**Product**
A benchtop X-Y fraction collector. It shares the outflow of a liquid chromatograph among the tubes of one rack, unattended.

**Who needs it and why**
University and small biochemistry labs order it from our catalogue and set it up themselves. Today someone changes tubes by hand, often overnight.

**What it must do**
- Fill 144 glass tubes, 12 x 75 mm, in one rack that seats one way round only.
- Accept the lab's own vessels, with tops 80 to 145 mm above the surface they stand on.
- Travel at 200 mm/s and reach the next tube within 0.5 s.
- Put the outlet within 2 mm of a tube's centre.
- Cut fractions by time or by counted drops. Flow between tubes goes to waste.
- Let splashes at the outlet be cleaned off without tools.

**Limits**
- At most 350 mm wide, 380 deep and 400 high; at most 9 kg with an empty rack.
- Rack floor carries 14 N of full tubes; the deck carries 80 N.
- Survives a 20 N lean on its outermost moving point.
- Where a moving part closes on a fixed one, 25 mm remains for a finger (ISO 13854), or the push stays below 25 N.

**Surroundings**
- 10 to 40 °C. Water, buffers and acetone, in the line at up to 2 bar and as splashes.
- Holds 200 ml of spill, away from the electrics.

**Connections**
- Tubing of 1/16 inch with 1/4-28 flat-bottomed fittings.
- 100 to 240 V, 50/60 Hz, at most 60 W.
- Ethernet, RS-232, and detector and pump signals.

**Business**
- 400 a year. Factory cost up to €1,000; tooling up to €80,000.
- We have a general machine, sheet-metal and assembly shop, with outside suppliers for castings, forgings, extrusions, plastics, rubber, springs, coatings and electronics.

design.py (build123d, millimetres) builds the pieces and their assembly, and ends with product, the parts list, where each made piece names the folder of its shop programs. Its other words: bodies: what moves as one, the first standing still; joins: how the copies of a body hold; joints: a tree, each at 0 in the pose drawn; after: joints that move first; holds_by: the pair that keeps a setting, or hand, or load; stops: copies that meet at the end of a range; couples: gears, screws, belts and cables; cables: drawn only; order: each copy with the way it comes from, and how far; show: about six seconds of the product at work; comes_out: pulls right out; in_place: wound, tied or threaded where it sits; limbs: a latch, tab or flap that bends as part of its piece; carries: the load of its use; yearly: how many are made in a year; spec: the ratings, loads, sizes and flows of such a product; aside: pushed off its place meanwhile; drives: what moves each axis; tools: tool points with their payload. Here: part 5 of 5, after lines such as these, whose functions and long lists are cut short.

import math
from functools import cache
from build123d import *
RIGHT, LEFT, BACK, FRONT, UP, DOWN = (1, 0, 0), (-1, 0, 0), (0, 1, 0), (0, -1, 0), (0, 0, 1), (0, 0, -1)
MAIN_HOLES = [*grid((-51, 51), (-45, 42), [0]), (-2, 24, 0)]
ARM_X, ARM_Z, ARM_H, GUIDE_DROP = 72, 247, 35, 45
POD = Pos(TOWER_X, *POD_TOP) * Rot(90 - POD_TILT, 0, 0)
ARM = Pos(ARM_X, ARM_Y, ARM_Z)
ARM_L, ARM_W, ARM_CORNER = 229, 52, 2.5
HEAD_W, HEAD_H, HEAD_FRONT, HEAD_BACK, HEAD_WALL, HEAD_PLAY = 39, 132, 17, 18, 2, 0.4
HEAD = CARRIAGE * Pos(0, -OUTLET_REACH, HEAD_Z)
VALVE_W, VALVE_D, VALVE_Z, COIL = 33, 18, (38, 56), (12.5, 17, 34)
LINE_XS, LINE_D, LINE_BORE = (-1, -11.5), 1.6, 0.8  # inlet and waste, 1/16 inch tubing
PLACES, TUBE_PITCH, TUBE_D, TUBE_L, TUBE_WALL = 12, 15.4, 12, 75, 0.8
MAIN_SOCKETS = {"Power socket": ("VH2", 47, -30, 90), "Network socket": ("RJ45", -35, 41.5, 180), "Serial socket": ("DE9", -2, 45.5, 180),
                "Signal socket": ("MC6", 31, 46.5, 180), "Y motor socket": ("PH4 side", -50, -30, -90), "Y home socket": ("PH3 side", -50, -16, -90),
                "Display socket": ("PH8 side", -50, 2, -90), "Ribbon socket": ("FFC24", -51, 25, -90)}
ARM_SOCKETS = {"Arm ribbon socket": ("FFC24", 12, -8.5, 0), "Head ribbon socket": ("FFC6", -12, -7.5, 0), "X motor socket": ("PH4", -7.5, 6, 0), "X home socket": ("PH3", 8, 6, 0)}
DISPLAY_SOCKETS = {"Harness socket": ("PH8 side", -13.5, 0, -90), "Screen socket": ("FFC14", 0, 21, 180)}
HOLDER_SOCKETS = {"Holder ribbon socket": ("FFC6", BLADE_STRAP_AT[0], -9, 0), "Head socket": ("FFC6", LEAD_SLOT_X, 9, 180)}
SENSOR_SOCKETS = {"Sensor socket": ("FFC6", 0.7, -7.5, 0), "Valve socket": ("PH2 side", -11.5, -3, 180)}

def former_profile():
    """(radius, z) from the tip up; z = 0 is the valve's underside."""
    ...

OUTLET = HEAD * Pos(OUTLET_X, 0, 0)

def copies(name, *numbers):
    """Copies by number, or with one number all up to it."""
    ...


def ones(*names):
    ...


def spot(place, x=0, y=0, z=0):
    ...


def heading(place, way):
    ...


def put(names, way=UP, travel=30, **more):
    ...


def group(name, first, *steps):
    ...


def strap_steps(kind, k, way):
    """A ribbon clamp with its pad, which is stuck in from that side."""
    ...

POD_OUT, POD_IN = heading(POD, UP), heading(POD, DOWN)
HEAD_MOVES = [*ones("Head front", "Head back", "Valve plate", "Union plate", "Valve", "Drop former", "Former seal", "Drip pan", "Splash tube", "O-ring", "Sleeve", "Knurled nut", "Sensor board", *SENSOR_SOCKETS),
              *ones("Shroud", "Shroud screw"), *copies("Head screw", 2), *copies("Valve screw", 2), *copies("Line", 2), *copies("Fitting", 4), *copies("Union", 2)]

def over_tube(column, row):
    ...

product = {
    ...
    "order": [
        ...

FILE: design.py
        group("arm cover", "Arm cover-1", strap_steps("Narrow", 2, DOWN), put("@Narrow 2"), put(copies("Narrow screw", 2))), put("@arm cover", DOWN), put(copies("Arm cover screw", 3), DOWN),
        group("arm board", "Arm board-1", put(ones(*ARM_SOCKETS), RIGHT)), put(copies("Board spacer", 2), RIGHT), put("@arm board", RIGHT, 50), put(copies("Arm board screw", 2), RIGHT),
        group("pod", "Bezel-1", group("screen", "Touch screen-1", put("Gasket-1", POD_OUT)), put("@screen", POD_IN),
              group("display bracket", "Display bracket-1", put(copies("Display standoff", 4), POD_OUT)), put("@display bracket", POD_IN), put(copies("Bezel screw", 4), POD_IN),
              group("display board", "Display board-1", put(ones(*DISPLAY_SOCKETS), POD_IN)), put("@display board", POD_IN), put(copies("Display board screw", 4), POD_IN)),
        put("@pod", POD_OUT, 40), put(copies("Pod screw", 2), RIGHT, 70), put("Chin screw-1", DOWN),
        group("beam cover", "Beam cover-1", put("Cover nut-1", FRONT)), put("@beam cover", heading(POD, BACK), 110), put(copies("Cover screw", 3), LEFT),
        put("Rear cover-1", BACK), put(copies("Rear screw", 2), BACK), put("Rear flap-1", BACK), put(copies("Rear screw", 3, 4), BACK),
        put("Earth lug-4", DOWN), put("Lock washer-3", DOWN), put("Earth screw-1", DOWN),
        group("bottom cover", "Bottom cover-1", put([*copies("Main standoff", len(MAIN_HOLES)), "Earth stud-1"], DOWN), put(copies("Inlet nut", 2) + copies("Panel nut", 3), FRONT), put("Panel seal-1", BACK),
              put("Earth lug-1"), put("Lock washer-1"), put("Earth nut-1"), put("Earth lug-2"), put("Earth lug-3"), put("Lock washer-2"), put("Earth nut-2"),
              group("main board", "Main board-1", put(ones(*MAIN_SOCKETS))), {"put": ["@main board"], "path": [[0, -12, 0], [0, 0, 40]]}, put(copies("Main board screw", len(MAIN_HOLES))),
              put("Power supply-1"), put(copies("Supply screw", 2), DOWN), put("Mains inlet-1", BACK, 60), put(copies("Inlet screw", 2), BACK)),
        {"put": ["@bottom cover"], "path": [[0, -1, 0], [0, 0, -50]]}, put(copies("Panel screw", 3), BACK), put(copies("Bottom screw", 4), DOWN), put(copies("Foot", 4), DOWN), put(copies("Foot screw", 4), DOWN),
        put("Trim-1", FRONT), put(copies("Locator", 4)), put(copies("Locator screw", 4)),
        put("Holder-1", DOWN), put(copies("Holder washer", 2), DOWN), put(copies("Holder screw", 2), DOWN, 40),
        group("holder board", "Holder board-1", put(ones(*HOLDER_SOCKETS), DOWN)), put("@holder board", DOWN), put(copies("Board pillar", 2), DOWN),
        group("head", "Head front-1", put("Clamp nut-1", BACK),
              group("valve", "Valve plate-1", put("Valve-1", BACK), put(copies("Valve screw", 2), BACK), group("former", "Drop former-1", put("Former seal-1")), put("@former", DOWN), put("Drip pan-1", DOWN, 40),
                    put(copies("Line", 2), UP, 80), put(copies("Fitting", 2), UP, 90), put(copies("Fitting", 3, 4)), put(copies("Union", 2)), put("Union plate-1", RIGHT)),
              put("@valve", BACK), put("Sleeve-1", BACK),
              group("head back", "Head back-1", group("sensor board", "Sensor board-1", put(ones(*SENSOR_SOCKETS), DOWN), put("Shroud-1", DOWN), put("Shroud screw-1")), put("@sensor board", FRONT, 40)),
              put("@head back", BACK, 40), put(copies("Head screw", 2), BACK, 40), put("Splash tube-1", DOWN, 40), put("O-ring-1", DOWN), put("Knurled nut-1", DOWN)),
        put("@head", UP, 120), group("wing screw", "Wing screw-1", put("Disc springs-1", BACK), put("Wing washer-1", BACK)), put("@wing screw", FRONT),
        put("Holder cover-1", DOWN), put(copies("Holder cover screw", 2), DOWN),
        {"put": ["Tray-1"], "path": [[0, 0, 6], [0, -240, 0]]},
        group("rack", "Rack frame-1",
              group("low shelf", "Bottom plate-1", put("Key peg-1", DOWN), put("Peg screw-1"), put("Rack rail-1", RIGHT), put("Rack rail-2", LEFT)), put("@low shelf", BACK), put(copies("Rack screw", 1, 3), FRONT),
              group("high shelf", "Middle plate-1", put("Rack rail-3", RIGHT), put("Rack rail-4", LEFT), put(copies("Pillar", 4)), put(copies("Pillar screw", 4), DOWN)), put("@high shelf", BACK), put(copies("Rack screw", 2, 4), FRONT),
              put("Rack frame-2", BACK), put(copies("Rack screw", 5, 6, 7, 8), BACK), put("Top plate-1"), put(copies("Pillar screw", 5, 6, 7, 8)), put(copies("Tube", PLACES**2), UP, 90)),
        {"put": ["@rack"], "path": [[0, 0, 13], [0, -240, 0]], "aside": {name: [0, 0, 20] for name in HEAD_MOVES}},  # under the raised head
    ],
    "show": [
        {"move": over_tube(0, 0), "seconds": 0.8}, *[{"move": over_tube(column, 0), "seconds": 0.3} for column in (1, 2, 3)], {"move": over_tube(PLACES - 1, 0), "seconds": 0.9},
        {"move": over_tube(PLACES - 1, 1), "seconds": 0.3}, {"move": over_tube(0, 1), "seconds": 1.1}, {"move": over_tube(PLACES - 1, PLACES - 1), "seconds": 1.2}, {"move": {"X": 0, "Y": 0}, "seconds": 1.2},
    ],
    "spec": {
        "size": [311, 330, 355],
        "grams": 7100 + 400,
        "volts": 230, "watts": 60,
        "loads": [{"on": "Arm-1", "newtons": 20, "way": DOWN, "at": spot(ARM, ARM_L, 0, ARM_H)}],
        "flows": [{"of": eluent, "bar": 2, "in": spot(HEAD, LINE_XS[0], 0, HEAD_H - 2), "out": spot(OUTLET, z=VALVE_Z[0] + former_profile()[0][1] + 0.5), "bore": LINE_BORE} for eluent in ("water", "acetone")],
    },
}
